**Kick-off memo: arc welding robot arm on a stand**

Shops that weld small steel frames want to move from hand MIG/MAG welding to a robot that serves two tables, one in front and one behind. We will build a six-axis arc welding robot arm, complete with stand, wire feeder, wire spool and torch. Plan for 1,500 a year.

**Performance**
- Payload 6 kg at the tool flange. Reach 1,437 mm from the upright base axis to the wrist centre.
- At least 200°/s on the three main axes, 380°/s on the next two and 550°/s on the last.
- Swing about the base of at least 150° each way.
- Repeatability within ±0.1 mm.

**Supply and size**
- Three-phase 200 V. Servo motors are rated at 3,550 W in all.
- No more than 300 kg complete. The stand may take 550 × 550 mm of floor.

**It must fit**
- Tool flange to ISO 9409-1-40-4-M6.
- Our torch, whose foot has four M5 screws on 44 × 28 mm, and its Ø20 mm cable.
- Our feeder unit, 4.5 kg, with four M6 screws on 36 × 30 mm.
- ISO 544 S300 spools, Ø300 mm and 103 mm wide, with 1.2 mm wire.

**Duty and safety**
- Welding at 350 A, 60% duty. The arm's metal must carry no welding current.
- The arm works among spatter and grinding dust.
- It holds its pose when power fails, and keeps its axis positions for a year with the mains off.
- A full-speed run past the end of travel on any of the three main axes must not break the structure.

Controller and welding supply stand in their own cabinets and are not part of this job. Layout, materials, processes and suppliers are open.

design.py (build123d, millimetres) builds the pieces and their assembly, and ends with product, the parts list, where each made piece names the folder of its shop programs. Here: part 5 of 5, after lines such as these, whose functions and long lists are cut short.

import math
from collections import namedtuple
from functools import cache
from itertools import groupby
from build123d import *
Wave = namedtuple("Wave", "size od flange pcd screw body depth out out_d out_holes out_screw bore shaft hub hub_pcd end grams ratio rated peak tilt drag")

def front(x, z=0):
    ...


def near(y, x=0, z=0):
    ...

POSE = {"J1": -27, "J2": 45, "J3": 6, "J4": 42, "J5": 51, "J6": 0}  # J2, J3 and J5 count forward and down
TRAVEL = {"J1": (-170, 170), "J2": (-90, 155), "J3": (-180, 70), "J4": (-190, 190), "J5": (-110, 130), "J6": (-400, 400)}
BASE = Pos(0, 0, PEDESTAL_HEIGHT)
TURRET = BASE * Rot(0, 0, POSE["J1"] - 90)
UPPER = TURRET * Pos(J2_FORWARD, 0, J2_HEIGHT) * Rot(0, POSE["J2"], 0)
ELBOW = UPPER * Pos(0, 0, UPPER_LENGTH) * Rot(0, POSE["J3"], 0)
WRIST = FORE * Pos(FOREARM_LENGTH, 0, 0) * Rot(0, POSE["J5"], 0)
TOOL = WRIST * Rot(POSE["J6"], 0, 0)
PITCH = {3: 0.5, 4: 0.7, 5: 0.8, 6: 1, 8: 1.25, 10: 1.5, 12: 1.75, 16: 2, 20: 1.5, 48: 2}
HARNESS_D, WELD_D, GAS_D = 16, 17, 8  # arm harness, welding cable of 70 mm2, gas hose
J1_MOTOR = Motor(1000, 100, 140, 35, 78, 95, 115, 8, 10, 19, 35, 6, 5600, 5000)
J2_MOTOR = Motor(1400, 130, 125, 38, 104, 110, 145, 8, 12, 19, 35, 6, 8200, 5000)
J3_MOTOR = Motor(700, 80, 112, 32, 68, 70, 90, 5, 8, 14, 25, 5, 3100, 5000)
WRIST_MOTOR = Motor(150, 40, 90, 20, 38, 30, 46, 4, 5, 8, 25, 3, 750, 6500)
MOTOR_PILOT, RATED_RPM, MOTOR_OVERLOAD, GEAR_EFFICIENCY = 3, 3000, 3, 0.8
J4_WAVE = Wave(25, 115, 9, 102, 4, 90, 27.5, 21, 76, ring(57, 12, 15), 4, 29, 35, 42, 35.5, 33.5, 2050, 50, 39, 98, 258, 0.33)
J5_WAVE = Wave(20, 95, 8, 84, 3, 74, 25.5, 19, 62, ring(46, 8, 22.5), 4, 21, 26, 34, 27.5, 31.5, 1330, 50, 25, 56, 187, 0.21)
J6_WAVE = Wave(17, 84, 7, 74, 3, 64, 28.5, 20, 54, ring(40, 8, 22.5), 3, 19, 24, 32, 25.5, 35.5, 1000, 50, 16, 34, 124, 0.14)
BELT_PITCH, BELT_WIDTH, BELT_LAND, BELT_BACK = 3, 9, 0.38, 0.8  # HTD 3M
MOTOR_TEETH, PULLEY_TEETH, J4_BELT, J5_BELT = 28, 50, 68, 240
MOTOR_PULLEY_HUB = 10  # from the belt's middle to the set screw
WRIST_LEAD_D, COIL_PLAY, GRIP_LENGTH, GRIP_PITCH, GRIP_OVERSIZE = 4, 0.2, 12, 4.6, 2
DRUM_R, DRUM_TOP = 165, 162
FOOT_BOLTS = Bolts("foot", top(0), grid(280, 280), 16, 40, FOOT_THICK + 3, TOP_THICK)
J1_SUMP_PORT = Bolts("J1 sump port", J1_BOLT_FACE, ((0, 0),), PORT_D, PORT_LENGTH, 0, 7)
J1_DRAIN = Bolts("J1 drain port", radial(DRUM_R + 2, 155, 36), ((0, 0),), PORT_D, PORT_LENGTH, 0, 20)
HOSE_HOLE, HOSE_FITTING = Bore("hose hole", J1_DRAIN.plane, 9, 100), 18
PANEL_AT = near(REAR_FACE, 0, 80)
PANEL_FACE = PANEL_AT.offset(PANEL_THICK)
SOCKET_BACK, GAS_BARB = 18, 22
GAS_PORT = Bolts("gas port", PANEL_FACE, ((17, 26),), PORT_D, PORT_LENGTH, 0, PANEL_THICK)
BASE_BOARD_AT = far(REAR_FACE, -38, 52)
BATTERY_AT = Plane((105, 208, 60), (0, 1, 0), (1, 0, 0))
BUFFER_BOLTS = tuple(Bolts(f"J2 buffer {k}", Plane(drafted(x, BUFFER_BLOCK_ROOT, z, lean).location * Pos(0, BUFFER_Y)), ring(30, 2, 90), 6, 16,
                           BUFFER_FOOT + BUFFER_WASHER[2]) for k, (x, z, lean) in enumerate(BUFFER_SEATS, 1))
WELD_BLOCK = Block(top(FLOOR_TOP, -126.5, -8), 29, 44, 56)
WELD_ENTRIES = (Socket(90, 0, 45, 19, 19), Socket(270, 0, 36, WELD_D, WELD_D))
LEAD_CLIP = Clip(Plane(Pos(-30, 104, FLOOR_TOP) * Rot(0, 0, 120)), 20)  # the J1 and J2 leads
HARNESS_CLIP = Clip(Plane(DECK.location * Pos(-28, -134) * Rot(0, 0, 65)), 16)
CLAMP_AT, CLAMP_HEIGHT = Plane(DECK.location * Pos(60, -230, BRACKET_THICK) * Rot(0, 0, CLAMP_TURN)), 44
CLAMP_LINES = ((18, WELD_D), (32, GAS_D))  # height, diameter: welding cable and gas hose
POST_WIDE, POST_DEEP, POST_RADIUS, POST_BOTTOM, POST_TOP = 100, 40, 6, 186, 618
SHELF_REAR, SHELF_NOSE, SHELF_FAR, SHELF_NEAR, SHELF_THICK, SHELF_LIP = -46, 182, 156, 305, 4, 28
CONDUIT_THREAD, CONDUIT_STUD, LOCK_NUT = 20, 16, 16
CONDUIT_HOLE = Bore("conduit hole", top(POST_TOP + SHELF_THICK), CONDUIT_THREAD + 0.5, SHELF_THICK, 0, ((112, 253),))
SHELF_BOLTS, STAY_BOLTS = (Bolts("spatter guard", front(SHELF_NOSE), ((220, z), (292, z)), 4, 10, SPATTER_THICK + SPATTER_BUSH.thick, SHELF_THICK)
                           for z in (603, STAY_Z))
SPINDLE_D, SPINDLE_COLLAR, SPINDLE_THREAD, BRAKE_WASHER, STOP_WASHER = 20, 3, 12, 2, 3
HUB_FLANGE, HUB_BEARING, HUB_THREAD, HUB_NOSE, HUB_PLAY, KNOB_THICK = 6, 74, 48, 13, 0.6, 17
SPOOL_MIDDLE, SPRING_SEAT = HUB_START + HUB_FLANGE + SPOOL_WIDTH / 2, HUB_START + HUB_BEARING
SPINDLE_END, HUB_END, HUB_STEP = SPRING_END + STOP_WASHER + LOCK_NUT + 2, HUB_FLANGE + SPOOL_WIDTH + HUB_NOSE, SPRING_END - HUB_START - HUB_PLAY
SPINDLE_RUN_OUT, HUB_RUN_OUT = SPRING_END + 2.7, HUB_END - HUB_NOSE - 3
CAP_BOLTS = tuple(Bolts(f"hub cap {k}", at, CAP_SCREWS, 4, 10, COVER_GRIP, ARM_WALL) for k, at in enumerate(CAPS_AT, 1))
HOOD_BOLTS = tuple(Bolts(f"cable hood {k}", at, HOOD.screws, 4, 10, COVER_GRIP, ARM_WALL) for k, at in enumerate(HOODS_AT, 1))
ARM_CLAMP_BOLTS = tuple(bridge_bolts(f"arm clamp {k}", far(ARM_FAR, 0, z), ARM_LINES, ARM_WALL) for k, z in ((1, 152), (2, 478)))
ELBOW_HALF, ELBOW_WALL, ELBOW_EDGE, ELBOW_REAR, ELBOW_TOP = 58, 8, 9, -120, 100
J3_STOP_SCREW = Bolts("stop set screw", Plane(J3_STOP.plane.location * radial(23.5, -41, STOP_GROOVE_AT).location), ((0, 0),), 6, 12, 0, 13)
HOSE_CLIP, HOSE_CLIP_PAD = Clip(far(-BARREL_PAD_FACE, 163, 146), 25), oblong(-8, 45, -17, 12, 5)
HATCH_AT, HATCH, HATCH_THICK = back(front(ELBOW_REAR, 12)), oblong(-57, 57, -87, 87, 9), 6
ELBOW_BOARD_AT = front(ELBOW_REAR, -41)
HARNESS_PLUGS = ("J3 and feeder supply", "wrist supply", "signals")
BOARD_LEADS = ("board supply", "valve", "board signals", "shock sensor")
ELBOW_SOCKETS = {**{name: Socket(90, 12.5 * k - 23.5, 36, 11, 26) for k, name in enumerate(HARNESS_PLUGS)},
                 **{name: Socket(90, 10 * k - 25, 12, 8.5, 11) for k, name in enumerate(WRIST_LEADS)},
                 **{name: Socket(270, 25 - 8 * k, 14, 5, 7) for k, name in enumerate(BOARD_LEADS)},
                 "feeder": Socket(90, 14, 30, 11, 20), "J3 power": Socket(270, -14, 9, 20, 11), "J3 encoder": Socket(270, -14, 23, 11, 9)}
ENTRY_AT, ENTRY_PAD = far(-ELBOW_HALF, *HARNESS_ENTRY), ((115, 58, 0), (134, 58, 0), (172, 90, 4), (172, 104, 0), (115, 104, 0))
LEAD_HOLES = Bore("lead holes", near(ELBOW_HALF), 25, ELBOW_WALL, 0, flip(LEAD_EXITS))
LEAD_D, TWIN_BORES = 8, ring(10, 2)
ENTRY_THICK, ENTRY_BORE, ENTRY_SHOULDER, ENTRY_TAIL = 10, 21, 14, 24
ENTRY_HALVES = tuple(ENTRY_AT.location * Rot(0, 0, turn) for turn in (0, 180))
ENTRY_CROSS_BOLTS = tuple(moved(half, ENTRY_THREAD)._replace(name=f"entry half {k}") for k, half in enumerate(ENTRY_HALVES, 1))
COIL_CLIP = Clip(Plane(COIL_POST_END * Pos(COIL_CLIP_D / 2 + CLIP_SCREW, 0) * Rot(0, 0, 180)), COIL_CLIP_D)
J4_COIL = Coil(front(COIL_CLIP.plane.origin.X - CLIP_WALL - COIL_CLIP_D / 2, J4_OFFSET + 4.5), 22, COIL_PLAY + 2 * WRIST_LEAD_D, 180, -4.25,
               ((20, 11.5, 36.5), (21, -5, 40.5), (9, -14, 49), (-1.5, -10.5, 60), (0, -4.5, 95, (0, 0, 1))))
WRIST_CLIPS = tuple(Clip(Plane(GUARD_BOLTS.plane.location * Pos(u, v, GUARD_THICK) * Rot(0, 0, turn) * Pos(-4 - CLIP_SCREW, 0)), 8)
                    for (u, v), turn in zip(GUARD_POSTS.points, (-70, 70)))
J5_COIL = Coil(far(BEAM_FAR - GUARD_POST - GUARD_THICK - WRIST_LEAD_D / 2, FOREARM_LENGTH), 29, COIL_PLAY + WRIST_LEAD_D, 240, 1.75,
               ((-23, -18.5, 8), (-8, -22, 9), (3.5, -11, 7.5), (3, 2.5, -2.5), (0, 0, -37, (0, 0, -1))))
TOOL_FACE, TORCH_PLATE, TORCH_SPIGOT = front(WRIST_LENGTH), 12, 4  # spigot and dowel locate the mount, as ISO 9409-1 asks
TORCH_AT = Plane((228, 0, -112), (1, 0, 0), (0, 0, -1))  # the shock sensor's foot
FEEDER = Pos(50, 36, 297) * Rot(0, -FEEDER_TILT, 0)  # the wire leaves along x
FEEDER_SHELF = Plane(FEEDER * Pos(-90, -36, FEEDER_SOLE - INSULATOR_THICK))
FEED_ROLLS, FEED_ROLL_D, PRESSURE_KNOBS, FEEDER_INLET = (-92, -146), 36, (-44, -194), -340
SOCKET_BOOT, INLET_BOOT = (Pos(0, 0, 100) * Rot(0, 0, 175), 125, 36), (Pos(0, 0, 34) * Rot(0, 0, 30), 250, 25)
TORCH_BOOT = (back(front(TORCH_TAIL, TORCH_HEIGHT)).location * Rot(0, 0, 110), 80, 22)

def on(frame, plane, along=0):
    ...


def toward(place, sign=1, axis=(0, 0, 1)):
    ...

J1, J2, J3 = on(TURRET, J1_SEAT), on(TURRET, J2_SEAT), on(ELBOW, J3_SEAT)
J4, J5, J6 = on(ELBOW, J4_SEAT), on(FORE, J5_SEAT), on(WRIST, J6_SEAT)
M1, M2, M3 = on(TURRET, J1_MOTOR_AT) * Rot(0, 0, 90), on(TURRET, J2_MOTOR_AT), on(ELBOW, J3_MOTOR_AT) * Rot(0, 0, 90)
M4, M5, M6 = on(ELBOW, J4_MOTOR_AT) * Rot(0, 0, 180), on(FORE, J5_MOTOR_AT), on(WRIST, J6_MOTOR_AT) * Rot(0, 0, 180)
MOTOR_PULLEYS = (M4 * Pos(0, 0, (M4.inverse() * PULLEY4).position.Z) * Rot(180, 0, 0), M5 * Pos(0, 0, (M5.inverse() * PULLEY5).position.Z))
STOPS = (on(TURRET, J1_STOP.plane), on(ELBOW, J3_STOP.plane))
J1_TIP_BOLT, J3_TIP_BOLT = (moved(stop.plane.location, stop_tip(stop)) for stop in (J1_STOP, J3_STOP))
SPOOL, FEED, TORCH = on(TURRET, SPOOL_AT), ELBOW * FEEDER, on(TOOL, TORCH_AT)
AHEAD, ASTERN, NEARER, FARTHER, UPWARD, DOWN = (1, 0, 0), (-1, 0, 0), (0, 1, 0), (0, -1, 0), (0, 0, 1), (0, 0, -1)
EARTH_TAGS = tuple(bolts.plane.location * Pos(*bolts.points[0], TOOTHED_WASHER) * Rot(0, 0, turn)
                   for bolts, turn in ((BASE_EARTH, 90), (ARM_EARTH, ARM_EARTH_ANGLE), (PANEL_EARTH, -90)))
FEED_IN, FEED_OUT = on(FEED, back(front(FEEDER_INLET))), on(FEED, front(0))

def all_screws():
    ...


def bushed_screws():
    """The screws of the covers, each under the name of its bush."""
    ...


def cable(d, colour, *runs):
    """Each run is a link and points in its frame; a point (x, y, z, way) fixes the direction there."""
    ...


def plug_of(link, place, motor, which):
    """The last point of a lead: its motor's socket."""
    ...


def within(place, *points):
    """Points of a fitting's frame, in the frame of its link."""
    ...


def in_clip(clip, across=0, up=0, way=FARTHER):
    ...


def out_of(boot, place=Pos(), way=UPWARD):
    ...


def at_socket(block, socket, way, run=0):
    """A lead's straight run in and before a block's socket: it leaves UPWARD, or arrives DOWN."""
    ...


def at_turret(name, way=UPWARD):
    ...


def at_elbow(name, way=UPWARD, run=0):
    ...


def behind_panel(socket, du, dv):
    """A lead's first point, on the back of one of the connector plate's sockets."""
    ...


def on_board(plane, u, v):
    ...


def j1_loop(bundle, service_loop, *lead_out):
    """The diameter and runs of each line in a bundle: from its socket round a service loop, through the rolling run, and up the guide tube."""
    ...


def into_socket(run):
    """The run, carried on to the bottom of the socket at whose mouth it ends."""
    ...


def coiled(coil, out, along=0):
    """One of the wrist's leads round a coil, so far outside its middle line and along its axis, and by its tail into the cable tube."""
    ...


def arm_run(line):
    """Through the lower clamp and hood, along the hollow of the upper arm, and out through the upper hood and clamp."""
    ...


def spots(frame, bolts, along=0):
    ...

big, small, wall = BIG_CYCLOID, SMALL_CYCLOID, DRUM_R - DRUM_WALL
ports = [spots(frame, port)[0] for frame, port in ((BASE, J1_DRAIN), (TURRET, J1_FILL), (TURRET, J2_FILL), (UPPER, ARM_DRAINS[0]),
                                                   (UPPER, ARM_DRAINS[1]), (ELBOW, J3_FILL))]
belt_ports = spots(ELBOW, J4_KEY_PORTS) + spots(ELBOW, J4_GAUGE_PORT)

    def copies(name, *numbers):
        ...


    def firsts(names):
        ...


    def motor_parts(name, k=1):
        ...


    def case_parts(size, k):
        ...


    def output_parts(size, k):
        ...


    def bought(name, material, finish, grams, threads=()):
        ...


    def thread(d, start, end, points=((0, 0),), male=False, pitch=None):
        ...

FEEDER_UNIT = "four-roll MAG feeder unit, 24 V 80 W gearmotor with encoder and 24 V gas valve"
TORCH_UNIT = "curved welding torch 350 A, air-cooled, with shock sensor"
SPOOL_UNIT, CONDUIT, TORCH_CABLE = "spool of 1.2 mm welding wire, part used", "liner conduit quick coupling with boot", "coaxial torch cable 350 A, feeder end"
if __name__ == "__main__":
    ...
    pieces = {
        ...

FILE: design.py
        "Encoder socket": bought("keyed flange socket, 48 poles, 60 V 3 A", "aluminium", "zinc steel", 85),
        "Welding socket": bought("insulated welding cable flange socket, 400 A", "brass", "black plastic", 140),
        "Connector block": bought(f"keyed harness connector block, {len(ELBOW_SOCKETS)} latching sockets, 250 V 25 A", "PA6", "white plastic", 100),
        "Welding terminal": bought("insulated feed-through terminal 400 A, for two conductors of 70 mm2", "PA6-GF30", "grey plastic", 190),
        "Turret block": bought("keyed harness connector block with sealed plugs, IP67, 250 V 25 A", "PA6-GF30", "black plastic", 170),
        "Encoder battery": bought("lithium battery pack 3.6 V 8 Ah in its plug-in holder, with PTC protection", "ABS", "black plastic", 130),
        "Cable clamp": bought(f"two-shell twin cable clamp for {WELD_D} and {GAS_D} mm", "PP", "black plastic", 58),
        "Motor pulley": bought(f"timing pulley HTD 3M, {MOTOR_TEETH} teeth, 9 mm belt, bore 8, keyway", "aluminium 6061", "aluminium", 24,
                               [{"male": False, "d": 4, "pitch": PITCH[4], "from": [0, 4, MOTOR_PULLEY_HUB], "to": [0, 10, MOTOR_PULLEY_HUB]}]),
        **{name: bought(f"flanged timing pulley HTD 3M, {PULLEY_TEETH} teeth, 9 mm belt, bore {unit.bore}, to bolt on a {unit.hub} hub", "aluminium 6061",
                        "aluminium", grams) for name, unit, grams in (("J4 pulley", J4_WAVE, 26), ("Reducer pulley", J5_WAVE, 39))},
        **{f"{axis} belt": {**bought(f"timing belt round-tooth 3 mm, 9 wide, endless, {BELT_PITCH * teeth} long, {teeth} teeth", "rubber",
                                     "black rubber", 0.06 * teeth), "flexible": True}
           for axis, teeth in (("J4", J4_BELT), ("J5", J5_BELT))},
        "Flange seal": bought("rotary shaft seal 50 x 62 x 7, type A, nbr", "rubber NBR", "black rubber", 14),
        "Spool": bought(SPOOL_UNIT, "PS", "#e6e2da plastic", 600),
        "Welding wire": bought(SPOOL_UNIT, "steel", "copper", 5800),
        "Spool knob": bought("lobed spool retaining cap 70, M48x2", "PA6", "black plastic", 50, thread(HUB_THREAD, 0, HUB_NOSE + 1)),
        "Conduit socket": bought("insulated liner conduit socket with boot, M20x1.5", "PA6-GF30", "black plastic", 170,
                                 thread(CONDUIT_THREAD, 0, -CONDUIT_STUD, male=True)),
        "Conduit coupling": bought(CONDUIT, "brass", "brass", 120, thread(12, 0, -10, male=True)),
        "Conduit boot": bought(CONDUIT, "PVC", "black plastic", 30),
        "Torch plug": bought(TORCH_CABLE, "PA6", "#c8283c plastic", 450, thread(24, 0, -18, male=True, pitch=1.5)),
        "Cable sleeve": bought(TORCH_CABLE, "PVC", "black plastic", 150),
        "Feeder frame": bought(FEEDER_UNIT, "PA6-GF30", "#26242a plastic", 900,
                               [{"male": False, "d": 24, "pitch": 1.5, "from": [0, 0, 0], "to": [-20, 0, 0]},
                                {"male": False, "d": 12, "pitch": PITCH[12], "from": [FEEDER_INLET, 0, 0], "to": [FEEDER_INLET + 13, 0, 0]}]),
        "Feeder motor": bought(FEEDER_UNIT, "aluminium", "#26242a paint", 2500),
        "Feeder box": bought(FEEDER_UNIT, "steel", "#34323a paint", 500),
        "Pressure arms": bought(FEEDER_UNIT, "aluminium", "#7d7a7a paint", 220),
        "Feed roll": bought(FEEDER_UNIT, "steel", "bright steel", 90),
        "Pressure knob": bought(FEEDER_UNIT, "PA6", "black plastic", 30),
        "Shock sensor": bought(TORCH_UNIT, "aluminium", "#1e2230 paint", 1050),
        "Torch hood": bought(TORCH_UNIT, "PA6", "#d83455 plastic", 100),
        "Torch sleeve": bought(TORCH_UNIT, "PVC", "black plastic", 50),
        "Torch neck": bought(TORCH_UNIT, "copper", "#2a2d38 plastic", 300),
        "Torch nozzle": bought(TORCH_UNIT, "copper", "copper", 150),
    }

    pieces["Spindle"]["threads"] = thread(SPINDLE_THREAD, SPINDLE_RUN_OUT, SPINDLE_END, male=True)
    pieces["Spool hub"]["threads"] = thread(HUB_THREAD, HUB_RUN_OUT, HUB_END, male=True)

    # ------------------------------------------------------------ what moves as one
    FEEDER_PARTS = firsts("Feeder frame, Feeder motor, Feeder box, Pressure arms") + copies("Feed roll", 1, 2, 3, 4) + copies("Pressure knob", 1, 2)
    TORCH_PARTS = firsts("Shock sensor, Torch hood, Torch sleeve, Torch neck, Torch nozzle")
    J2_WASHERS, J3_WASHERS = (copies(f"{axis} washer", *range(1, 7)) for axis in ("J2", "J3"))
    J4_POSTS, J4_WASHERS, ROOT_WASHERS = copies("J4 pillar", 1, 2, 3, 4), copies("Slot washer", 4, 5), copies("Root washer", *range(1, 13))
    J4_GUIDE_PARTS = [copies(name, 1, 2) for name in ("Guide shim", "Wave washer", "Shoulder screw")]
    GUARD_BUSHES, WRIST_BUSHES, TORCH_BUSHES, TORCH_WASHERS = (copies(name, 1, 2, 3, 4)
                                                               for name in ("Guard bush", "Wrist cover bush", "Insulating bush", "Torch washer"))
    bodies = {
        "base": firsts("Floor plate, Base") + output_parts(80, 1),
        "turret": firsts("Turret, J1 motor flange, Flange O-ring, Guide tube, Turret cover, Cable bracket, Cable clamp, Turret block, Spool post, "
                         "Post shelf, Spindle, Friction washer, Spring seat, Spool spring, Stop washer, Lock nut, Conduit socket, Conduit nut, "
                         "Spatter guard, Cable clip, Lead clip, Guide clip, Stop pin, Stop sleeve, Sleeve washer, Guard stay, Welding terminal")
        + copies("J2 buffer", 1, 2) + copies("Grease plug", 2, 3) + copies("Input seal 30", 1, 2) + copies("Cycloid 80 output seal", 1, 2)
        + copies("J2 buffer pad", 1, 2) + copies("Buffer lock washer", 1, 2, 3, 4)
        + GUARD_BUSHES + case_parts(80, 1) + case_parts(80, 2) + motor_parts("J1") + motor_parts("J2"),
        "upper arm": ["Upper arm-1", "Earth tag-2", "Toothed washer-2"] + copies("Hub cap", 1, 2) + copies("Cable hood", 1, 2) + copies("Grease plug", 4, 5)
        + copies("Arm clamp", 1, 2) + copies("Clocking dowel", 2, 3) + output_parts(80, 2) + output_parts(20, 1) + J2_WASHERS + J3_WASHERS,
        "elbow": firsts("Elbow housing, Harness grommet, Side cover, Elbow hatch, Torch board, Input seal 25, Cycloid 20 output seal, J4 ring, "
                        "J4 motor plate, Wave 25 housing, J4 belt, Feeder bracket, Feeder insulator, Conduit coupling, Conduit boot, Torch plug, "
                        "Cable sleeve, Connector block, Hose clip, J3 stop pin, J3 stop sleeve, Stop set screw, Lead grommet, Twin grommet, "
                        "Coil post, Coil clip, Motor tape")
        + ["Grease plug-6", "Sleeve washer-2"] + copies("Entry clamp", 1, 2) + copies("Belt port plug", 1, 2, 3) + copies("Board post", 5, 6, 7, 8)
        + J4_POSTS + J4_WASHERS + sum(J4_GUIDE_PARTS, []) + case_parts(20, 1) + motor_parts("J3") + motor_parts("Wrist", 1) + FEEDER_PARTS,
        "forearm": firsts("Forearm, Wave 25 output, J4 cable tube, Root cover, J5 motor plate, J5 ring, J5 belt, Belt cover, Wave 20 housing, Lead guard, "
                          "J4 lead grip")
        + copies("Slot washer", 1, 2, 3) + copies("Guard post", 1, 2) + copies("Wrist clip", 1, 2) + ROOT_WASHERS + motor_parts("Wrist", 2),
        "wrist": firsts("Wrist body, J5 cable tube, J5 lead grip, Wrist cover, J6 housing, Wave 17 housing, Nose ring, Flange seal, Wave 20 output")
        + ["Set screw-4"] + WRIST_BUSHES + motor_parts("Wrist", 3),
        "tool": firsts("Tool flange, Wave 17 output, Insulating flange, Insulating dowel, Torch bracket, Torch holder")
        + copies("Flange dowel", 1, 2) + copies("Torch diamond pin", 1, 2) + TORCH_BUSHES + TORCH_WASHERS + TORCH_PARTS,
        "J1 rotor": firsts("J1 motor rotor, Cycloid 80 input gear, Sealing ring 6"),
        "J2 rotor": ["J2 motor rotor-1", "Cycloid 80 input gear-2", "Sealing ring 6-2"],
        "J3 rotor": firsts("J3 motor rotor, Cycloid 20 input gear, Sealing ring 5"),
        "J4 rotor": firsts("Wrist motor rotor, Motor pulley, Set screw"),
        "J4 input": firsts("Wave 25 input, J4 pulley"),
        "J5 rotor": ["Wrist motor rotor-2", "Motor pulley-2", "Set screw-2"],
        "J5 input": firsts("Wave 20 input, Reducer pulley"),
        "J6 rotor": ["Wrist motor rotor-3", "Set screw-3"] + firsts("J6 coupling, Wave 17 input"),
        "spool": firsts("Spool hub, Drive pin, Spool, Welding wire, Spool knob"),
    }
    for screw in all_screws():
        bodies[screw.body].append(screw.copy)
    for bush, screw in bushed_screws().items():
        bodies[screw.body].append(bush)

    def hinge(name, carrier, moves, place, axis=(0, 0, 1)):
        travel = {"range": [end - POSE[name] for end in TRAVEL[name]]} if name in TRAVEL else {}
        return {"name": name, "type": "hinge", "on": carrier, "moves": moves, "at": list(place.position), "axis": toward(place, 1, axis), **travel}

    def geared(follower, ratio, gear, output):
        return {"follows": follower, "drive": follower.split()[0], "ratio": ratio, "between": [gear, output], "unit": True}

    def servo(axis, name, k, motor, unit, speed, belt=1):
        """Motor torque, less the fixed drag of a hollow unit's seals and bearings, x ratio x efficiency of the teeth.
        Each amplifier's torque limit keeps it within the reducer's ratings.
        Rated torque lasts to the rated speed; rapid moves run above that, as far as the motor's top speed."""
        ratio = belt * unit.ratio
        at_input, drag = belt * motor.watts / (RATED_RPM * math.tau / 60), unit.drag if isinstance(unit, Wave) else 0
        rated, peak = ((load * at_input - drag) * unit.ratio * GEAR_EFFICIENCY for load in (1, MOTOR_OVERLOAD))
        return {"joint": axis, "by": [f"{name} motor case-{k}", f"{name} motor rotor-{k}"], "rated": round(min(rated, unit.rated), 1),
                "peak": round(min(peak, unit.peak)), "speed": min(speed, round(6 * motor.top_rpm / ratio)), "brake": True}

    # ------------------------------------------------------------ order of assembly
    def put(names, place=BASE, sign=1, travel=80):
        return {"put": names.split(", ") if isinstance(names, str) else names, "from": toward(place, sign), "travel": travel}

    def drive(name):
        screws = [s for s in all_screws() if s.pattern == name]
        return put([s.copy for s in screws], screws[0].place, 1, screws[0].size[1] + 20)

    def fasten(cover):
        bushes = {bush: screw for bush, screw in bushed_screws().items() if screw.pattern == cover}
        return [put(list(bushes), next(iter(bushes.values())).place), drive(cover)]

    def aside(name, first, *steps):
        return {"group": name, "steps": [{"put": first.split(", ") if isinstance(first, str) else first}, *steps]}

    def reducer(axis, size, k, pin, place):
        """The clocking pin is pressed in on the bench, with the carrier's back on the anvil."""
        return [aside(f"{axis} reducer", output_parts(size, k) + case_parts(size, k), put(pin, place)), put(f"@{axis} reducer", place),
                drive(f"{axis} case"), put(f"Cycloid {size} output seal-{k}", place)]

    def main_motor(axis, gear, seal, place):
        return [aside(f"{axis} motor", motor_parts(axis) + [f"{axis} motor rotor-1"], put(gear, place), put(seal, place), drive(f"{axis} gear")),
                put(f"@{axis} motor", place, -1, 200), drive(f"{axis} motor")]

    def small_motor(k):
        return motor_parts("Wrist", k) + [f"Wrist motor rotor-{k}"]

    def wave(unit):
        return [f"Wave {unit.size} {part}-1" for part in ("housing", "output", "input")]

    PANEL_WAY, HATCH_WAY, LIFT, GUARD_WAY = on(BASE, PANEL_AT), on(ELBOW, HATCH_AT), on(ELBOW, FEEDER_SHELF), on(TURRET, SHELF_BOLTS.plane)
    # The cycloidal reducers' output faces get liquid gasket and the reducers their grease; covers, hatch and connector plate get neutral silicone.
    # Cables come finished. Their keyed plugs pass the elbow's holes and the cable tubes one by one; the J1 loop goes down its guide tube
    # with bare crimped contacts, which latch into the connector plate's sockets. They are laid before their grommets, clamps and covers
    # go on, and the wrist's leads go in with the J4 drive, on which their coil is clipped; the order leaves them out
    # Each belt is endless and is slipped over its pulleys before the motor is drawn tight
    order = [
        {"put": ["Floor plate-1"]}, put("Column-1"), *[put(f"Gusset-{k + 1}", Rot(0, 0, 90 * k) * Rot(0, 45, 0)) for k in range(4)],
        put("Head plate-1"), put("Top plate-1"), drive("top plate"), put("Foot dowel-1, Diamond pin-1"),
        *[aside(f"stop {k + 1}", f"{name} pin-1", put(f"{name} sleeve-1", STOPS[k]), put(f"Sleeve washer-{k + 1}", STOPS[k]), drive(tip.name))
          for k, (name, tip) in enumerate((("Stop", J1_TIP_BOLT), ("J3 stop", J3_TIP_BOLT)))],
        aside("base", "Base-1", put("Floor liner-1, Pillar tape-1, Wall tape-1", travel=160), put("Hose fitting-1", sign=-1, travel=120),
              {"put": ["Hose fitting-2"], "path": [toward(ports[0], -12), [0, 0, 150]]},
              {"put": ["Loop clamp-1"], "path": [[0, 0, 30], [0, 160, 0]]}, drive("loop clamp"), put("Toothed washer-1", travel=150),
              put("Earth tag-1", travel=150), drive("base earth"), put("Grease plug-1", ports[0]), put("Felt seal-1")),
        aside("motor flange", "J1 motor flange-1", put("Flange O-ring-1")),
        aside("turret", "Turret-1", put("@motor flange", J1), drive("J1 motor flange"), put("Input seal 30-1", J1),
              *reducer("J1", 80, 1, "Clocking dowel-1", J1),
              put("@stop 1", J1, 1, 110), drive("J1 stop"), put("Guide tube-1", travel=150), put("@base", J1, 1, 150), drive("J1 output")),
        put("@turret"), *[{"put": [f"Foot {part}-{k}"], "path": [[0, 0, 60], [2 * u, 2 * v, 0]]}
                          for k, (u, v) in enumerate(FOOT_BOLTS.points, 1) for part in ("washer", "bolt")],
        put("Guide clip-1"), drive("guide clip"), *main_motor("J1", "Cycloid 80 input gear-1", "Sealing ring 6-1", M1),
        *[step for k, seat in enumerate(BUFFER_BOLTS, 1)
          for step in (put(f"J2 buffer-{k}", on(TURRET, seat.plane)), put(copies("Buffer lock washer", 2 * k - 1, 2 * k), on(TURRET, seat.plane)),
                       drive(seat.name), put(f"J2 buffer pad-{k}", on(TURRET, seat.plane)))],
        put("Input seal 30-2", J2), *reducer("J2", 80, 2, "Clocking dowel-2", J2),
        put("Grease plug-2", ports[1]), put("Grease plug-3", ports[2]), *main_motor("J2", "Cycloid 80 input gear-2", "Sealing ring 6-2", M2),
        put("Turret block-1"), drive("turret connector block"), put("Welding terminal-1"), drive("welding terminal"),
        put("Cable bracket-1", travel=30), drive("cable bracket"), put("Cable clamp-1"), drive("cable clamp"),
        put("Cable clip-1, Lead clip-1"), drive("harness clip"), drive("lead clip"),
        put("Upper arm-1", J2), put(J2_WASHERS, J2), drive("J2 output"), put("Grease plug-4, Toothed washer-2", J2), put("Earth tag-2", J2),
        drive("arm earth"),
        aside("J4 motor", "J4 motor plate-1", put(small_motor(1), J4, -1), drive("J4 motor"), put("Motor pulley-1", J4),
              put("Set screw-1", on(MOTOR_PULLEYS[0], near(0)))),

        aside("J4 drive", "J4 ring-1", put(wave(J4_WAVE), J4), drive("J4 case"), put("J4 pulley-1", J4, -1), drive("J4 pulley"), put(J4_POSTS, J4, -1),
              put("@J4 motor", J4, -1), {"put": ["J4 belt-1"], "in_place": "wound"}, *[put(pair, J4, -1) for pair in J4_GUIDE_PARTS],
              put(J4_WASHERS, J4, -1), drive("J4 motor plate"), put("Motor tape-1", ELBOW), put("Coil post-1", J4, -1), put("Coil clip-1", J4, -1),
              drive("coil clip")),
        aside("elbow", "Elbow housing-1", put("Input seal 25-1", J3), *reducer("J3", 20, 1, "Clocking dowel-3", J3),
              put("@stop 2", J3), put("Grease plug-6", ports[5]),
              put("Stop set screw-1", on(ELBOW, J3_STOP_SCREW.plane)), put("@J4 drive", J4, 1, 200), drive("J4 ring"),
              *[put(f"Belt port plug-{k}", place) for k, place in enumerate(belt_ports, 1)], put("Hose clip-1", J3), drive("hose clip"),
              put("Connector block-1", HATCH_WAY), drive("elbow connector block")),
        put("@elbow", J3, -1), put(J3_WASHERS, J3), drive("J3 output"), put("Grease plug-5", J3),
        *main_motor("J3", "Cycloid 20 input gear-1", "Sealing ring 5-1", M3),
        put("Forearm-1", J4), *[{"put": names, "path": [toward(J4, 20), toward(J5, 200)]} for names in (ROOT_WASHERS, drive("J4 output")["put"])],
        put("J4 cable tube-1", J4, 1, 110), put("J4 lead grip-1", J4),
        put(wave(J5_WAVE), J5), put("J5 ring-1", J5), drive("J5 case"), put("Reducer pulley-1", J5, -1), drive("J5 pulley"),
        aside("J5 motor", "J5 motor plate-1", put(small_motor(2), M5, -1), drive("J5 motor"), put("Motor pulley-2", M5),
              put("Set screw-2", on(MOTOR_PULLEYS[1], near(0)))),
        put("@J5 motor", M5, 1, 130), {"put": ["J5 belt-1"], "in_place": "wound"}, put(copies("Slot washer", 1, 2, 3), M5), drive("J5 motor plate"),
        put("Wrist body-1", J5), drive("J5 output"), put("J5 cable tube-1", J5, 1, 160), put("J5 lead grip-1", J5, 1, 100),
        put(copies("Guard post", 1, 2), M5), put("Lead guard-1", M5), put(copies("Wrist clip", 1, 2), M5), drive("lead guard"),
        aside("J6 reducer", wave(J6_WAVE), put("J6 coupling-1", J6, -1), drive("J6 coupling"), put("Set screw-3", J5)),
        aside("J6 motor", "J6 housing-1", put(small_motor(3), J6, -1), drive("J6 motor")),
        put("@J6 motor", J6, 1, 160), drive("J6 housing"), put("@J6 reducer", J6), put("Tool flange-1", J6), drive("J6 output"),
        put("Nose ring-1", J6), drive("J6 case"), put("Set screw-4", J5), put("Flange seal-1", J6),
        aside("connector plate", "Connector plate-1", put(firsts("Motor socket, Encoder socket, Welding socket, Gas coupling"), PANEL_WAY), drive("sockets"),
              put(copies("Board post", 1, 2, 3, 4), PANEL_WAY, -1), put("Battery board-1", PANEL_WAY, -1), drive("battery board"),
              put("Toothed washer-3", PANEL_WAY, -1), put("Earth tag-3", PANEL_WAY, -1), drive("plate earth")),
        put("@connector plate", PANEL_WAY), drive("connector plate"), put("Encoder battery-1", on(BASE, BATTERY_AT)), drive("battery holder"),
        aside("harness entry", "Harness grommet-1", *[put(f"Entry clamp-{k}", on(ELBOW * half, front(0))) for k, half in enumerate(ENTRY_HALVES, 1)],
              *[drive(bolts.name) for bolts in ENTRY_CROSS_BOLTS]),
        put("@harness entry", J3), drive("entry clamp"), put("Lead grommet-1, Twin grommet-1", J3, -1),
        aside("hatch", "Elbow hatch-1", put(copies("Board post", 5, 6, 7, 8), HATCH_WAY, -1), put("Torch board-1", HATCH_WAY, -1), drive("torch board")),
        put("@hatch", HATCH_WAY), drive("elbow hatch"), put("Turret cover-1"), drive("turret cover"),
        put(copies("Hub cap", 1, 2) + copies("Cable hood", 1, 2) + copies("Arm clamp", 1, 2), J2),
        *[step for bolts in CAP_BOLTS + HOOD_BOLTS for step in fasten(bolts.name)], *[drive(bolts.name) for bolts in ARM_CLAMP_BOLTS],
        put("Side cover-1", J3, -1), *fasten("side cover"), {"put": ["Root cover-1"], "path": [toward(J4, 10), toward(J5, 200)]}, *fasten("root cover"),
        put("Belt cover-1", M5), *fasten("belt cover"), put("Wrist cover-1", J5), put(WRIST_BUSHES, J5), drive("wrist cover"),
        put("Feeder bracket-1", ELBOW), drive("feeder bracket"), put("Feeder insulator-1", LIFT), put(FEEDER_PARTS, LIFT, 1, 150), drive("feeder"),
        put(firsts("Torch plug, Cable sleeve"), FEED_OUT), put(firsts("Conduit coupling, Conduit boot"), FEED_IN),
        aside("post", "Spool post-1", put("Post shelf-1"), put("Guard stay-1", GUARD_WAY), put("Spindle-1", SPOOL)),
        put("@post", SPOOL), drive("spool post"), put("Conduit socket-1"), put("Conduit nut-1", sign=-1, travel=30), put("Friction washer-1", SPOOL, 1, 140),
        put("Spool hub-1", SPOOL, 1, 140), put("Drive pin-1", SPOOL), put("Spring seat-1", SPOOL), put("Spool spring-1", SPOOL), put("Stop washer-1", SPOOL),
        put("Lock nut-1", SPOOL), put(firsts("Spool, Welding wire"), SPOOL, 1, 140), put("Spool knob-1", SPOOL),
        put("Spatter guard-1", GUARD_WAY), put(GUARD_BUSHES, GUARD_WAY), drive("spatter guard"),
        aside("torch bracket", "Torch bracket-1", put(firsts("Flange dowel, Torch diamond pin, Insulating dowel"), J6, -1)),
        aside("torch holder", "Torch holder-1", put("Flange dowel-2, Torch diamond pin-2", TORCH)),
        put("Insulating flange-1", J6), put("@torch bracket", J6), put(TORCH_BUSHES, J6), put(TORCH_WASHERS, J6), drive("torch bracket"),
        {"put": ["@torch holder"], "path": [toward(J6, -14), toward(TORCH, 80)]}, drive("torch holder"),
        put(TORCH_PARTS, TORCH), drive("torch"),
    ]

    # ------------------------------------------------------------ cables
    BLACK, ORANGE, GREEN, RED, EARTH = "black rubber", "#d9731a plastic", "#2f7a45 plastic", "#d8303a plastic", "#9db52c plastic"
    AT_TORCH, PAIR = TORCH_AT.location, ((0, "power", ORANGE, 1), (1, "encoder", GREEN, -1))
    SHOULDER_LOOP = ("turret", *at_turret("harness"), *in_clip(HARNESS_CLIP), (46, -166, 233), (131, -200, 274), (170, -194, 364), (176, -166, 451))
    IN_CLAMP = [[(along, 0, height, AHEAD) for along in (-16, 16)] for height, _ in CLAMP_LINES]
    GAS_INLET = within(PANEL_FACE.location, (*GAS_PORT.points[0], -GAS_BARB, DOWN))
    _, *GAS_LOOP = next(j1_loop("gas", (*GAS_INLET, (-2, 147, 67), (-50, 156, 71), (-52, 193, 53), (1, 192, 34)), (-126, 47, 262), (-127, -8, 273, FARTHER)))
    # Rails; controller and welder stand in their own cabinets:
    #   200 V three-phase from six servo amplifiers, peak 20, 23, 13, 4.5, 4.5 and 4.5 A: motor socket > motor cables > turret block > J1 and J2
    #     power leads; > arm harness > elbow block > J3 to J6 power leads.
    #   24 V 3 A from the brake outputs, one pair in each power lead. The stop buttons on cabinet and pendant open the amplifiers'
    #     contactor and this rail on two channels, so the spring brakes close.
    #   24 V 5 A from the welder's feeder output: feeder line of the J1 loop > arm harness > feeder lead > feeder motor and its encoder.
    #   24 V 0.5 A from the I/O board: arm harness > torch board > feeder lead > gas valve, and through the torch cable to the shock
    #     sensor, whose loop returns to the stop circuit.
    #   5 V 1 A from the amplifiers' encoder inputs: encoder socket > encoder cables > both blocks > six encoder leads.
    #   36 V 350 A at 60% duty from the welder: welding socket > seven cores of 10 mm2 > welding terminal > cable of 70 mm2 > feeder >
    #     torch cable > contact tip; it returns through the work. Feeder and torch are insulated from the arm.
    #   3.6 V 0.6 mA from the lithium pack > battery board > encoder socket > the six encoders.
    #   Earth: motor socket > base and plate tags; > a core in each power lead > each motor's frame and its link; > arm harness > upper arm tag.
    # Shielding gas, 25 l/min at 2 bar: gas coupling > gas hose > valve > torch plug > nozzle. Hoses and the wire conduit are hollow,
    #   but are listed as cables, and the gas ways inside feeder and torch are left off
    # Every line behind the connector plate lies in a service loop, so that the plate comes 100 off its face with all of them on it
    # The J1 loop's cables are continuous-flex robot cable, class 6 strands in thin-walled ETFE, rated for 10 million cycles on 7.5 diameters;
    #   its gas hose is soft polyurethane 8 x 5, rated to roll on a radius of 35. They are taped into one in the loop clamp and the guide clip,
    #   and lie loose between
    # Harness, welding cable and gas hose cross J2 and J3 in free loops, each long enough to keep three diameters' radius to the ends of the range
    # The J5 and J6 leads are PUR robot cable rated for a torsion of 360 degrees a metre each way, with their coils set by heat
    BREAKOUT, BRANCHES = Pos(-22, 2, 70), ((0, -3.8, -2.2), (0, 0, 4.4), (0, 3.8, -2.2))
    cables = [
        # Motor cables for J1 and J2, each 4 x 1.5 mm2, screened
        *[cable(d, ORANGE, below, into_socket(above)) for d, below, above in j1_loop(
            "base motors", (behind_panel(0, -7, -6), (7, 190, 107), (-62, 173, 111), (-85, 188, 60), (-36, 175, 28)),
            (-80, 48, 252), at_turret("base motors", DOWN)[0])],
        # Motor cables for the arm. Of 4 mm: three of 4 x 0.5 for the wrist, 2 x 0.75 for the feeder, 4 x 0.5 for the J1 and J2 brakes, and an
        # earth core of 4 mm2. Of 5 mm: 4 x 1 for J3, and 16 x 0.25 mm2 for brakes and signals
        *[cable(d, ORANGE, below, into_socket(above)) for d, below, above in j1_loop(
            "arm motors", (behind_panel(0, 8, -6), (6, 183, 127), (-75, 161, 106), (-77, 166, 81), (-29, 152, 39)),
            (-94, 43, 250), at_turret("arm motors", DOWN)[0])],
        # Encoder cables, each for two encoders, screened
        *[cable(d, GREEN, below, into_socket(above)) for d, below, above in j1_loop(
            "encoders", (behind_panel(1, 4, 0), (41, 187, 74), (-80, 150, 75), (-81, 168, 57), (-4, 180, 46)),
            (-105, 45, 240), at_turret("encoders", DOWN)[0])],
        # Welding cores of the J1 loop, 10 mm2 each
        *[cable(d, BLACK, below, into_socket(above)) for d, below, above in j1_loop(
            "welding", (behind_panel(2, 0, 0), (-31, 192, 114), (-71, 191, 105), (-78, 203, 57), (-28, 188, 31)),
            (-109, 51, 253), at_socket(WELD_BLOCK, WELD_ENTRIES[0], DOWN)[0])],
        # Welding cable of the arm, 70 mm2
        cable(WELD_D, BLACK, ("turret", *at_socket(WELD_BLOCK, WELD_ENTRIES[1], UPWARD), (-111, -103, 242), (-30, -168, 232),
                              *within(CLAMP_AT.location, *IN_CLAMP[0]), (139, -280, 254), (185, -262, 317), (192, -216, 383), (195, -170, 451)), arm_run(1),
              ("elbow", (-14, -179, -66), (48, -225, -36), (133, -224, -27), (183, -167, 2), (176, -109, 60), *in_clip(HOSE_CLIP, -4, way=NEARER),
               (126, -71, 223), (62, -56, 265), *within(FEEDER, (-50, -20, -8, NEARER)))),
        # Gas hose
        cable(GAS_D, BLACK, *GAS_LOOP, ("turret", (-128, -30, 270.5), (-130, -66, 258), (-103, -133, 252), (-35, -181, 241),
                                        *within(CLAMP_AT.location, *IN_CLAMP[1]), (133, -283, 267), (183, -274, 325), (203, -224, 388), (208, -171, 446)),
              arm_run(2),
              ("elbow", (3, -179, -68), (62, -235, -49), (149, -237, -31), (198, -176, 4), (194, -115, 62), *in_clip(HOSE_CLIP, 8.5, way=NEARER),
               (143, -49, 245), (52, -25, 255), *within(FEEDER, (-50, 8, -34, NEARER)))),
        # Arm harness: the cores of the arm's motor cables, four encoder lines and an earth core
        cable(HARNESS_D, BLACK, SHOULDER_LOOP, arm_run(0),
              ("elbow", (-51, -180, -46), (-17, -233, 29), (66, -234, 85), (125, -159, 97),
               *within(ENTRY_AT.location, (0, 0, ENTRY_THICK + ENTRY_TAIL, DOWN), (0, 0, 0, DOWN)),
               (88, 3, 80), (53, 6, 71), *within(BREAKOUT, (0, 0, 0, ASTERN)))),
        # Its three branches, each with a plug of its own
        *[cable(7, BLACK, ("elbow", *within(BREAKOUT, (*start, ASTERN)), *at_elbow(name, DOWN))) for name, start in zip(HARNESS_PLUGS, BRANCHES)],
        # J1 grease drain hose
        cable(8, BLACK, ("base", *within(J1_SUMP_PORT.plane.location, (0, 0, 4, UPWARD), (0, 0, HOSE_FITTING, UPWARD)),
                         *within(J1_DRAIN.plane.location, (0, 0, 38 - DRUM_R, UPWARD), (0, 0, -J1_DRAIN.through - 4, UPWARD)))),
        # Earth leads; the upper arm's runs inside the harness as far as the lower hood
        cable(4, EARTH, ("base", behind_panel(0, 10, 14), (76, 190, 80), (50, 130, 74), (-20, 104, 59), (-88, 113, 64), (-88, 157, 52),
                         *within(EARTH_TAGS[0], (20, 0, 3.4, ASTERN)))),
        cable(4, EARTH, ("base", behind_panel(0, -10, 14), (27, 215, 84), (-44, 222, 78), *within(EARTH_TAGS[2], (20, 0, 3.4, ASTERN)))),
        cable(4, EARTH, SHOULDER_LOOP, arm_run(0)[:4],
              ("upper arm", (-76, -116, 287, ASTERN), (-90, -116, 273, DOWN), (-86, -112, 160), (-54, -119, 86), *within(EARTH_TAGS[1], (20, 0, 3.4, ASTERN)))),
        # Battery lead of two cores
        cable(3, RED, ("base", *within(BATTERY_AT.location, (0, 0, 0, DOWN), (0, 0, -16, DOWN)), (62, 179, 40), (44, 176, 49), (17, 226, 39), (-57, 204, 54),
                       on_board(BASE_BOARD_AT, -32, -7))),
        # Three backup leads and the battery monitor's lead, of two cores each
        cable(3, GREEN, ("base", behind_panel(1, -8, 0), (37, 219, 45), (-1, 221, 46), on_board(BASE_BOARD_AT, 25, -7))),
        cable(3, GREEN, ("base", behind_panel(1, -7, 4), (38, 219, 40), (-8, 219, 39), on_board(BASE_BOARD_AT, 13, -7))),
        cable(3, GREEN, ("base", behind_panel(1, -4, 8), (42, 218, 38), (-19, 219, 40), on_board(BASE_BOARD_AT, 1, -7))),
        cable(3, GREEN, ("base", behind_panel(1, -5, -7), (39, 217, 59), (-42, 219, 66), on_board(BASE_BOARD_AT, -22.5, 13))),
        # J1 and J2 power leads, 4 x 1.5 mm2 and a brake pair, and their encoder leads
        cable(10, BLACK, ("turret", *at_turret("J1 power"), (-55, 69, 225), *in_clip(LEAD_CLIP, -5), (14, 114, 262, UPWARD),
                          plug_of("turret", M1, J1_MOTOR, 0))),
        cable(10, BLACK, ("turret", *at_turret("J2 power"), (-68, 69, 226), *in_clip(LEAD_CLIP, 5), (18, 124, 240), (40, 110, 300),
                          (44, 104, 350, UPWARD), plug_of("turret", M2, J2_MOTOR, 0))),
        cable(6, BLACK, ("turret", *at_turret("J1 encoder"), (-60, 69, 234), *in_clip(LEAD_CLIP, 0, 6.7), (0, 120, 262, UPWARD), (-3, 106, 344),
                         plug_of("turret", M1, J1_MOTOR, 1))),
        cable(6, BLACK, ("turret", *at_turret("J2 encoder"), (-65, 69, 216), *in_clip(LEAD_CLIP, 0, -6.7), (26, 126, 230), (50, 124, 290),
                         (56, 142, 358), plug_of("turret", M2, J2_MOTOR, 1))),
        # J3 power lead, 4 x 1 mm2 and a brake pair, and encoder lead, with angled plugs
        *[cable(LEAD_D, BLACK, ("elbow", *at_elbow(name, run=16), *within(spots(Pos(), LEAD_HOLES)[1], (*bore, -ELBOW_WALL, UPWARD), (*bore, 2, UPWARD)), *end))
          for name, bore, *end in (("J3 power", TWIN_BORES[0], (-43, 86, -48, AHEAD), (-13, 86, -46, AHEAD)),
                                   ("J3 encoder", TWIN_BORES[1], (-11, 118, -40, AHEAD)))],
        # J4 power and encoder leads; a wrist motor's 1.5 A takes six thin-walled cores of 0.25 mm2
        cable(4, ORANGE, ("elbow", *at_elbow("J4 power"), (-56, 40, 56), (33, 36, 77), (81, 46, 109), plug_of("elbow", M4, WRIST_MOTOR, 0))),
        cable(4, GREEN, ("elbow", *at_elbow("J4 encoder"), (-56, 30, 58), (10, 34, 77), (57, 44, 110), plug_of("elbow", M4, WRIST_MOTOR, 1))),
        # J5 power and encoder leads
        *[cable(WRIST_LEAD_D, colour, ("elbow", *at_elbow(f"J5 {use}"), (-50, 15 + 2.3 * s, 56.5, AHEAD), (-6, 12 + 3 * s, 84), (44, -13, 98 - 3 * s),
                                       (88, -23, 108 - 2.3 * s), *in_clip(COIL_CLIP, -2, -2 * s, NEARER), *coiled(J4_COIL, -2, 2 * s)),
                ("forearm", (250, 2.3 * s, 2.3, AHEAD), (263, 2.3 * s, 2.3, AHEAD), (277 + 2.3 * s, -15, 3, FARTHER), (277 + 2.3 * s, -55, 5, FARTHER),
                 (289 + 2.3 * s, -72, 22, (1, 0, 3)), (291 + 2.3 * s, -72, 44, UPWARD), (294 - 3 * s, -46, 65), plug_of("forearm", M5, WRIST_MOTOR, k)))
          for k, use, colour, s in PAIR],
        # J6 power and encoder leads
        *[cable(WRIST_LEAD_D, colour, ("elbow", *at_elbow(f"J6 {use}"), (-50, -11 + 2.3 * s, 56.5, AHEAD), (-6, -14 + 3 * s, 70), (44, -22, 96 - 3 * s),
                                       (88, -27.5, 108 - 2.3 * s), *in_clip(COIL_CLIP, 2, -2 * s, NEARER), *coiled(J4_COIL, 2, 2 * s)),
                ("forearm", (250, 2.3 * s, -2.3, AHEAD), (263, 2.3 * s, -2.3, AHEAD), (277 + 2.3 * s, -15, -3, FARTHER), (277 + 2.3 * s, -54, -4, FARTHER),
                 (296, -70, -6 + 2.3 * s, AHEAD), (390, -70 + 2.8 * s, -8), (482, -70, -10 - 2.3 * s, AHEAD),
                 *in_clip(WRIST_CLIPS[0], 2 * s, way=NEARER), *in_clip(WRIST_CLIPS[1], -2 * s), (608 - 1.2 * s, -112, -15.5 - 1.6 * s, (4, 0, -3)),
                 *coiled(J5_COIL, 2 * s)),
                ("wrist", (0, -50, 2.3 * s, NEARER), (0, -39, 2.3 * s, NEARER), (-3 * k, -26.5, 14.5 * s, (0, 0, s)), (-9 * k, -14, 27 * s, (-k, 3, 0)),
                 (-27 * k, 26, 27 * s, NEARER), (-28 * k, 39, 13.5 * s, (0, 0, -s)), plug_of("wrist", M6, WRIST_MOTOR, k))) for k, use, colour, s in PAIR],
        # Torch board's supply, valve, signal and sensor leads, of two cores each, with slack to open the hatch
        *[cable(3, colour, ("elbow", *at_elbow(name), (-62, 8 * k - 14, -42, DOWN), (-77, 4 * k - 7 + u / 2, -58, ASTERN), on_board(ELBOW_BOARD_AT, u, v)))
          for k, (name, (colour, u, v)) in enumerate(zip(BOARD_LEADS, ((RED, -28, -6), (BLACK, -13, -6), (GREEN, 17, -7), (BLACK, 17, 9))))],
        # Feeder lead: motor, encoder, gas valve and shock sensor
        cable(LEAD_D, BLACK, ("elbow", *at_elbow("feeder", run=9), *within(spots(Pos(), LEAD_HOLES)[0], (0, 0, -ELBOW_WALL, UPWARD), (0, 0, 2, UPWARD)),
                              (-84, 92, 124, UPWARD))),
        # Valve lead, across the terminal box
        cable(4, BLACK, ("elbow", *within(FEEDER, (8, 40, -22, AHEAD), (22, 62, -40), (-4, 91, -72), (-52, 96, -106), (-76, 78, -124, (-1, -3, -1))))),
        # Gas to the torch
        cable(6, BLACK, ("elbow", *within(FEEDER, (8, 56, -12, AHEAD), (60, 48, 2), (100, 34, 32), (88, 12, 66), (62, 0, 42, DOWN)))),
        # Sensor lead at the feeder
        cable(4, BLACK, ("elbow", *within(FEEDER, (2, 46, 6, UPWARD), (14, 32, 34), (38, 16, 48), (56, 14, 20, DOWN)))),
        # Sensor leads at the torch: a loop on each side of the hood, and one under the holder
        cable(4, BLACK, ("tool", *within(AT_TORCH, (-186, -2, 44, (-1, 0, 2)), (-172, 0, 76, AHEAD), (-140, 0, 62, (1, 0, -1))))),
        cable(4, BLACK, ("tool", *within(AT_TORCH, (-182, -3, 25, DOWN), (-162, 0, 4, AHEAD), (-125, 0, 8, AHEAD)))),
        cable(3, BLACK, ("tool", *within(AT_TORCH, (-100, -16, 4, (1, -1, 0)), (-50, -28, -26), (10, -28, -52, AHEAD), (48, -34, -26, UPWARD),
                                         (12, -22, 14, (-1, 2, 0))))),
        # Torch cable
        cable(20, BLACK, ("elbow", *within(FEEDER, (290, 0, 0, AHEAD)), (410, 40, 442), (506, 40, 488), (600, 44, 486), (651, 50, 410), (598, 44, 268)),
              ("tool", *out_of(TORCH_BOOT, AT_TORCH, DOWN))),
        # Wire conduit; its bight lies behind the arm and leaves it slack at every J2 and J3
        cable(11, RED, ("turret", *out_of(SOCKET_BOOT, spots(Pos(), CONDUIT_HOLE)[0]), (-72, 251, 889), (-230, 170, 940), (-306, 15, 1002),
                        (-235, -124, 1091), (-72, -145, 1171), (101, -79, 1195), (265, 12, 1201)),
              ("elbow", *out_of(INLET_BOOT, ELBOW.inverse() * FEED_IN, DOWN))),
        # Welding wire
        cable(1.2, "copper", ("turret", (117, 256, 372, UPWARD), (*CONDUIT_HOLE.points[0], POST_TOP + SHELF_THICK - CONDUIT_STUD, UPWARD))),
    ]

    def step(seconds, *angles, **more):
        return {"move": dict(zip(POSE, angles)), "seconds": seconds, **more}

    product = {
        "name": "Six-axis arc welding robot, 6 kg, 1437 mm",
        "yearly": 1500,
        "pieces": pieces,
        "bodies": bodies,
        # All welds are MAG fillet welds.
        "joins": [["Column-1", "Floor plate-1", "weld"], ["Head plate-1", "Column-1", "weld"],
                  *[[gusset, other, "weld"] for gusset in copies("Gusset", 1, 2, 3, 4) for other in ("Column-1", "Floor plate-1")],
                  *[[part, "Spool post-1", "weld"] for part in firsts("Post shelf, Guard stay, Spindle")],
                  *[[part, seat, "press"] for part, seat in (
                      ("Foot dowel-1", "Top plate-1"), ("Diamond pin-1", "Top plate-1"), ("Guide tube-1", "Turret-1"),
                      *[(pin, "Torch bracket-1") for pin in firsts("Insulating dowel, Flange dowel, Torch diamond pin")],
                      ("Flange dowel-2", "Torch holder-1"), ("Torch diamond pin-2", "Torch holder-1"),
                      *zip(copies("Clocking dowel", 1, 2, 3), copies("Cycloid 80 carrier", 1, 2) + ["Cycloid 20 carrier-1"]),
                      ("Input seal 30-1", "J1 motor flange-1"), ("Input seal 30-2", "Turret-1"), ("Input seal 25-1", "Elbow housing-1"),
                      ("Flange seal-1", "Nose ring-1"), ("J4 cable tube-1", "Forearm-1"), ("J5 cable tube-1", "Wrist body-1"),
                      *[(f"{axis} lead grip-1", f"{axis} cable tube-1") for axis in ("J4", "J5")],
                      *[(f"Cycloid {size} output seal-{k}", f"Cycloid {size} case-{k}") for size, k in ((80, 1), (80, 2), (20, 1))])],
                  *[[grommet, "Elbow housing-1", "snap"] for grommet in firsts("Lead grommet, Twin grommet")],
                  *[[f"J2 buffer pad-{k}", f"J2 buffer-{k}", "glue"] for k in (1, 2)], ["Motor tape-1", "Wrist motor case-1", "glue"],
                  *[[part, "Base-1", "glue"] for part in firsts("Floor liner, Pillar tape, Wall tape, Felt seal")]],
        "joints": [hinge("J1", "base", "turret", TURRET), hinge("J2", "turret", "upper arm", UPPER, (0, 1, 0)),
                   hinge("J3", "upper arm", "elbow", ELBOW, (0, 1, 0)), hinge("J4", "elbow", "forearm", J4),
                   hinge("J5", "forearm", "wrist", WRIST, (0, 1, 0)), hinge("J6", "wrist", "tool", J6),
                   hinge("J1 rotor", "turret", "J1 rotor", M1), hinge("J2 rotor", "turret", "J2 rotor", M2), hinge("J3 rotor", "elbow", "J3 rotor", M3),
                   hinge("J4 input", "elbow", "J4 input", J4), hinge("J4 rotor", "elbow", "J4 rotor", M4),
                   hinge("J5 input", "forearm", "J5 input", J5), hinge("J5 rotor", "forearm", "J5 rotor", M5, (0, 0, -1)),
                   hinge("J6 rotor", "wrist", "J6 rotor", M6),
                   {**hinge("spool", "turret", "spool", SPOOL * Pos(0, 0, SPOOL_MIDDLE)), "holds_by": ["Friction washer-1", "Spool hub-1"]}],
        "couples": [geared("J1 rotor", big.ratio, "Cycloid 80 input gear-1", "Cycloid 80 carrier-1"),
                    geared("J2 rotor", -big.ratio, "Cycloid 80 input gear-2", "Cycloid 80 carrier-2"),
                    geared("J3 rotor", small.ratio, "Cycloid 20 input gear-1", "Cycloid 20 carrier-1"),
                    geared("J4 input", -J4_WAVE.ratio, "Wave 25 input-1", "Wave 25 output-1"),
                    geared("J5 input", -J5_WAVE.ratio, "Wave 20 input-1", "Wave 20 output-1"),
                    geared("J6 rotor", -J6_WAVE.ratio, "Wave 17 input-1", "Wave 17 output-1"),
                    *[{"follows": f"{axis} rotor", "drive": f"{axis} input", "between": [f"Motor pulley-{k}", pulley],
                       "belt": f"{axis} belt-1"} for k, axis, pulley in ((1, "J4", "J4 pulley-1"), (2, "J5", "Reducer pulley-1"))]],
        "drives": [servo("J1", "J1", 1, J1_MOTOR, big, 225), servo("J2", "J2", 1, J2_MOTOR, big, 225), servo("J3", "J3", 1, J3_MOTOR, small, 225),
                   servo("J4", "Wrist", 1, WRIST_MOTOR, J4_WAVE, 425, PULLEY_TEETH / MOTOR_TEETH),
                   servo("J5", "Wrist", 2, WRIST_MOTOR, J5_WAVE, 425, PULLEY_TEETH / MOTOR_TEETH),
                   servo("J6", "Wrist", 3, WRIST_MOTOR, J6_WAVE, 629)],
        "tools": [{"on": "Tool flange-1", "at": list(on(TOOL, TOOL_FACE).position), "payload_kg": 6}],
        "cables": cables,
        "order": order,
        "show": [step(1.4, 12.9, 3.5, -6.5, -5.8, 6.8, -4.5, steady=True), step(0.4, 13, -7, -8, -11, 15, 3),
                 step(1.2, 182, -18, 10, 1, -22, 53), step(0.5, 182.1, -7.7, 13.9, 28, -30.6, 23.2),
                 step(1.2, 180.7, -10.7, 19.3, 45.4, -40.6, 21.7, steady=True), step(0.4, 181, -22, 14, 20, -30, 45),
                 step(1.2, 0, -6, -2, -4, 6, 6), step(0.3, 0, 0, 0, 0, 0, 0)],
        "stands": False,
        "mounted": ["Floor plate-1"],
        # the pedestal (80 kg) and the welding gear (18 kg) are estimates.
        "spec": {"grams": 268000, "volts": 200, "watts": 3550, "mates": [["Tool flange-1", "PCD 40"]]},
    }
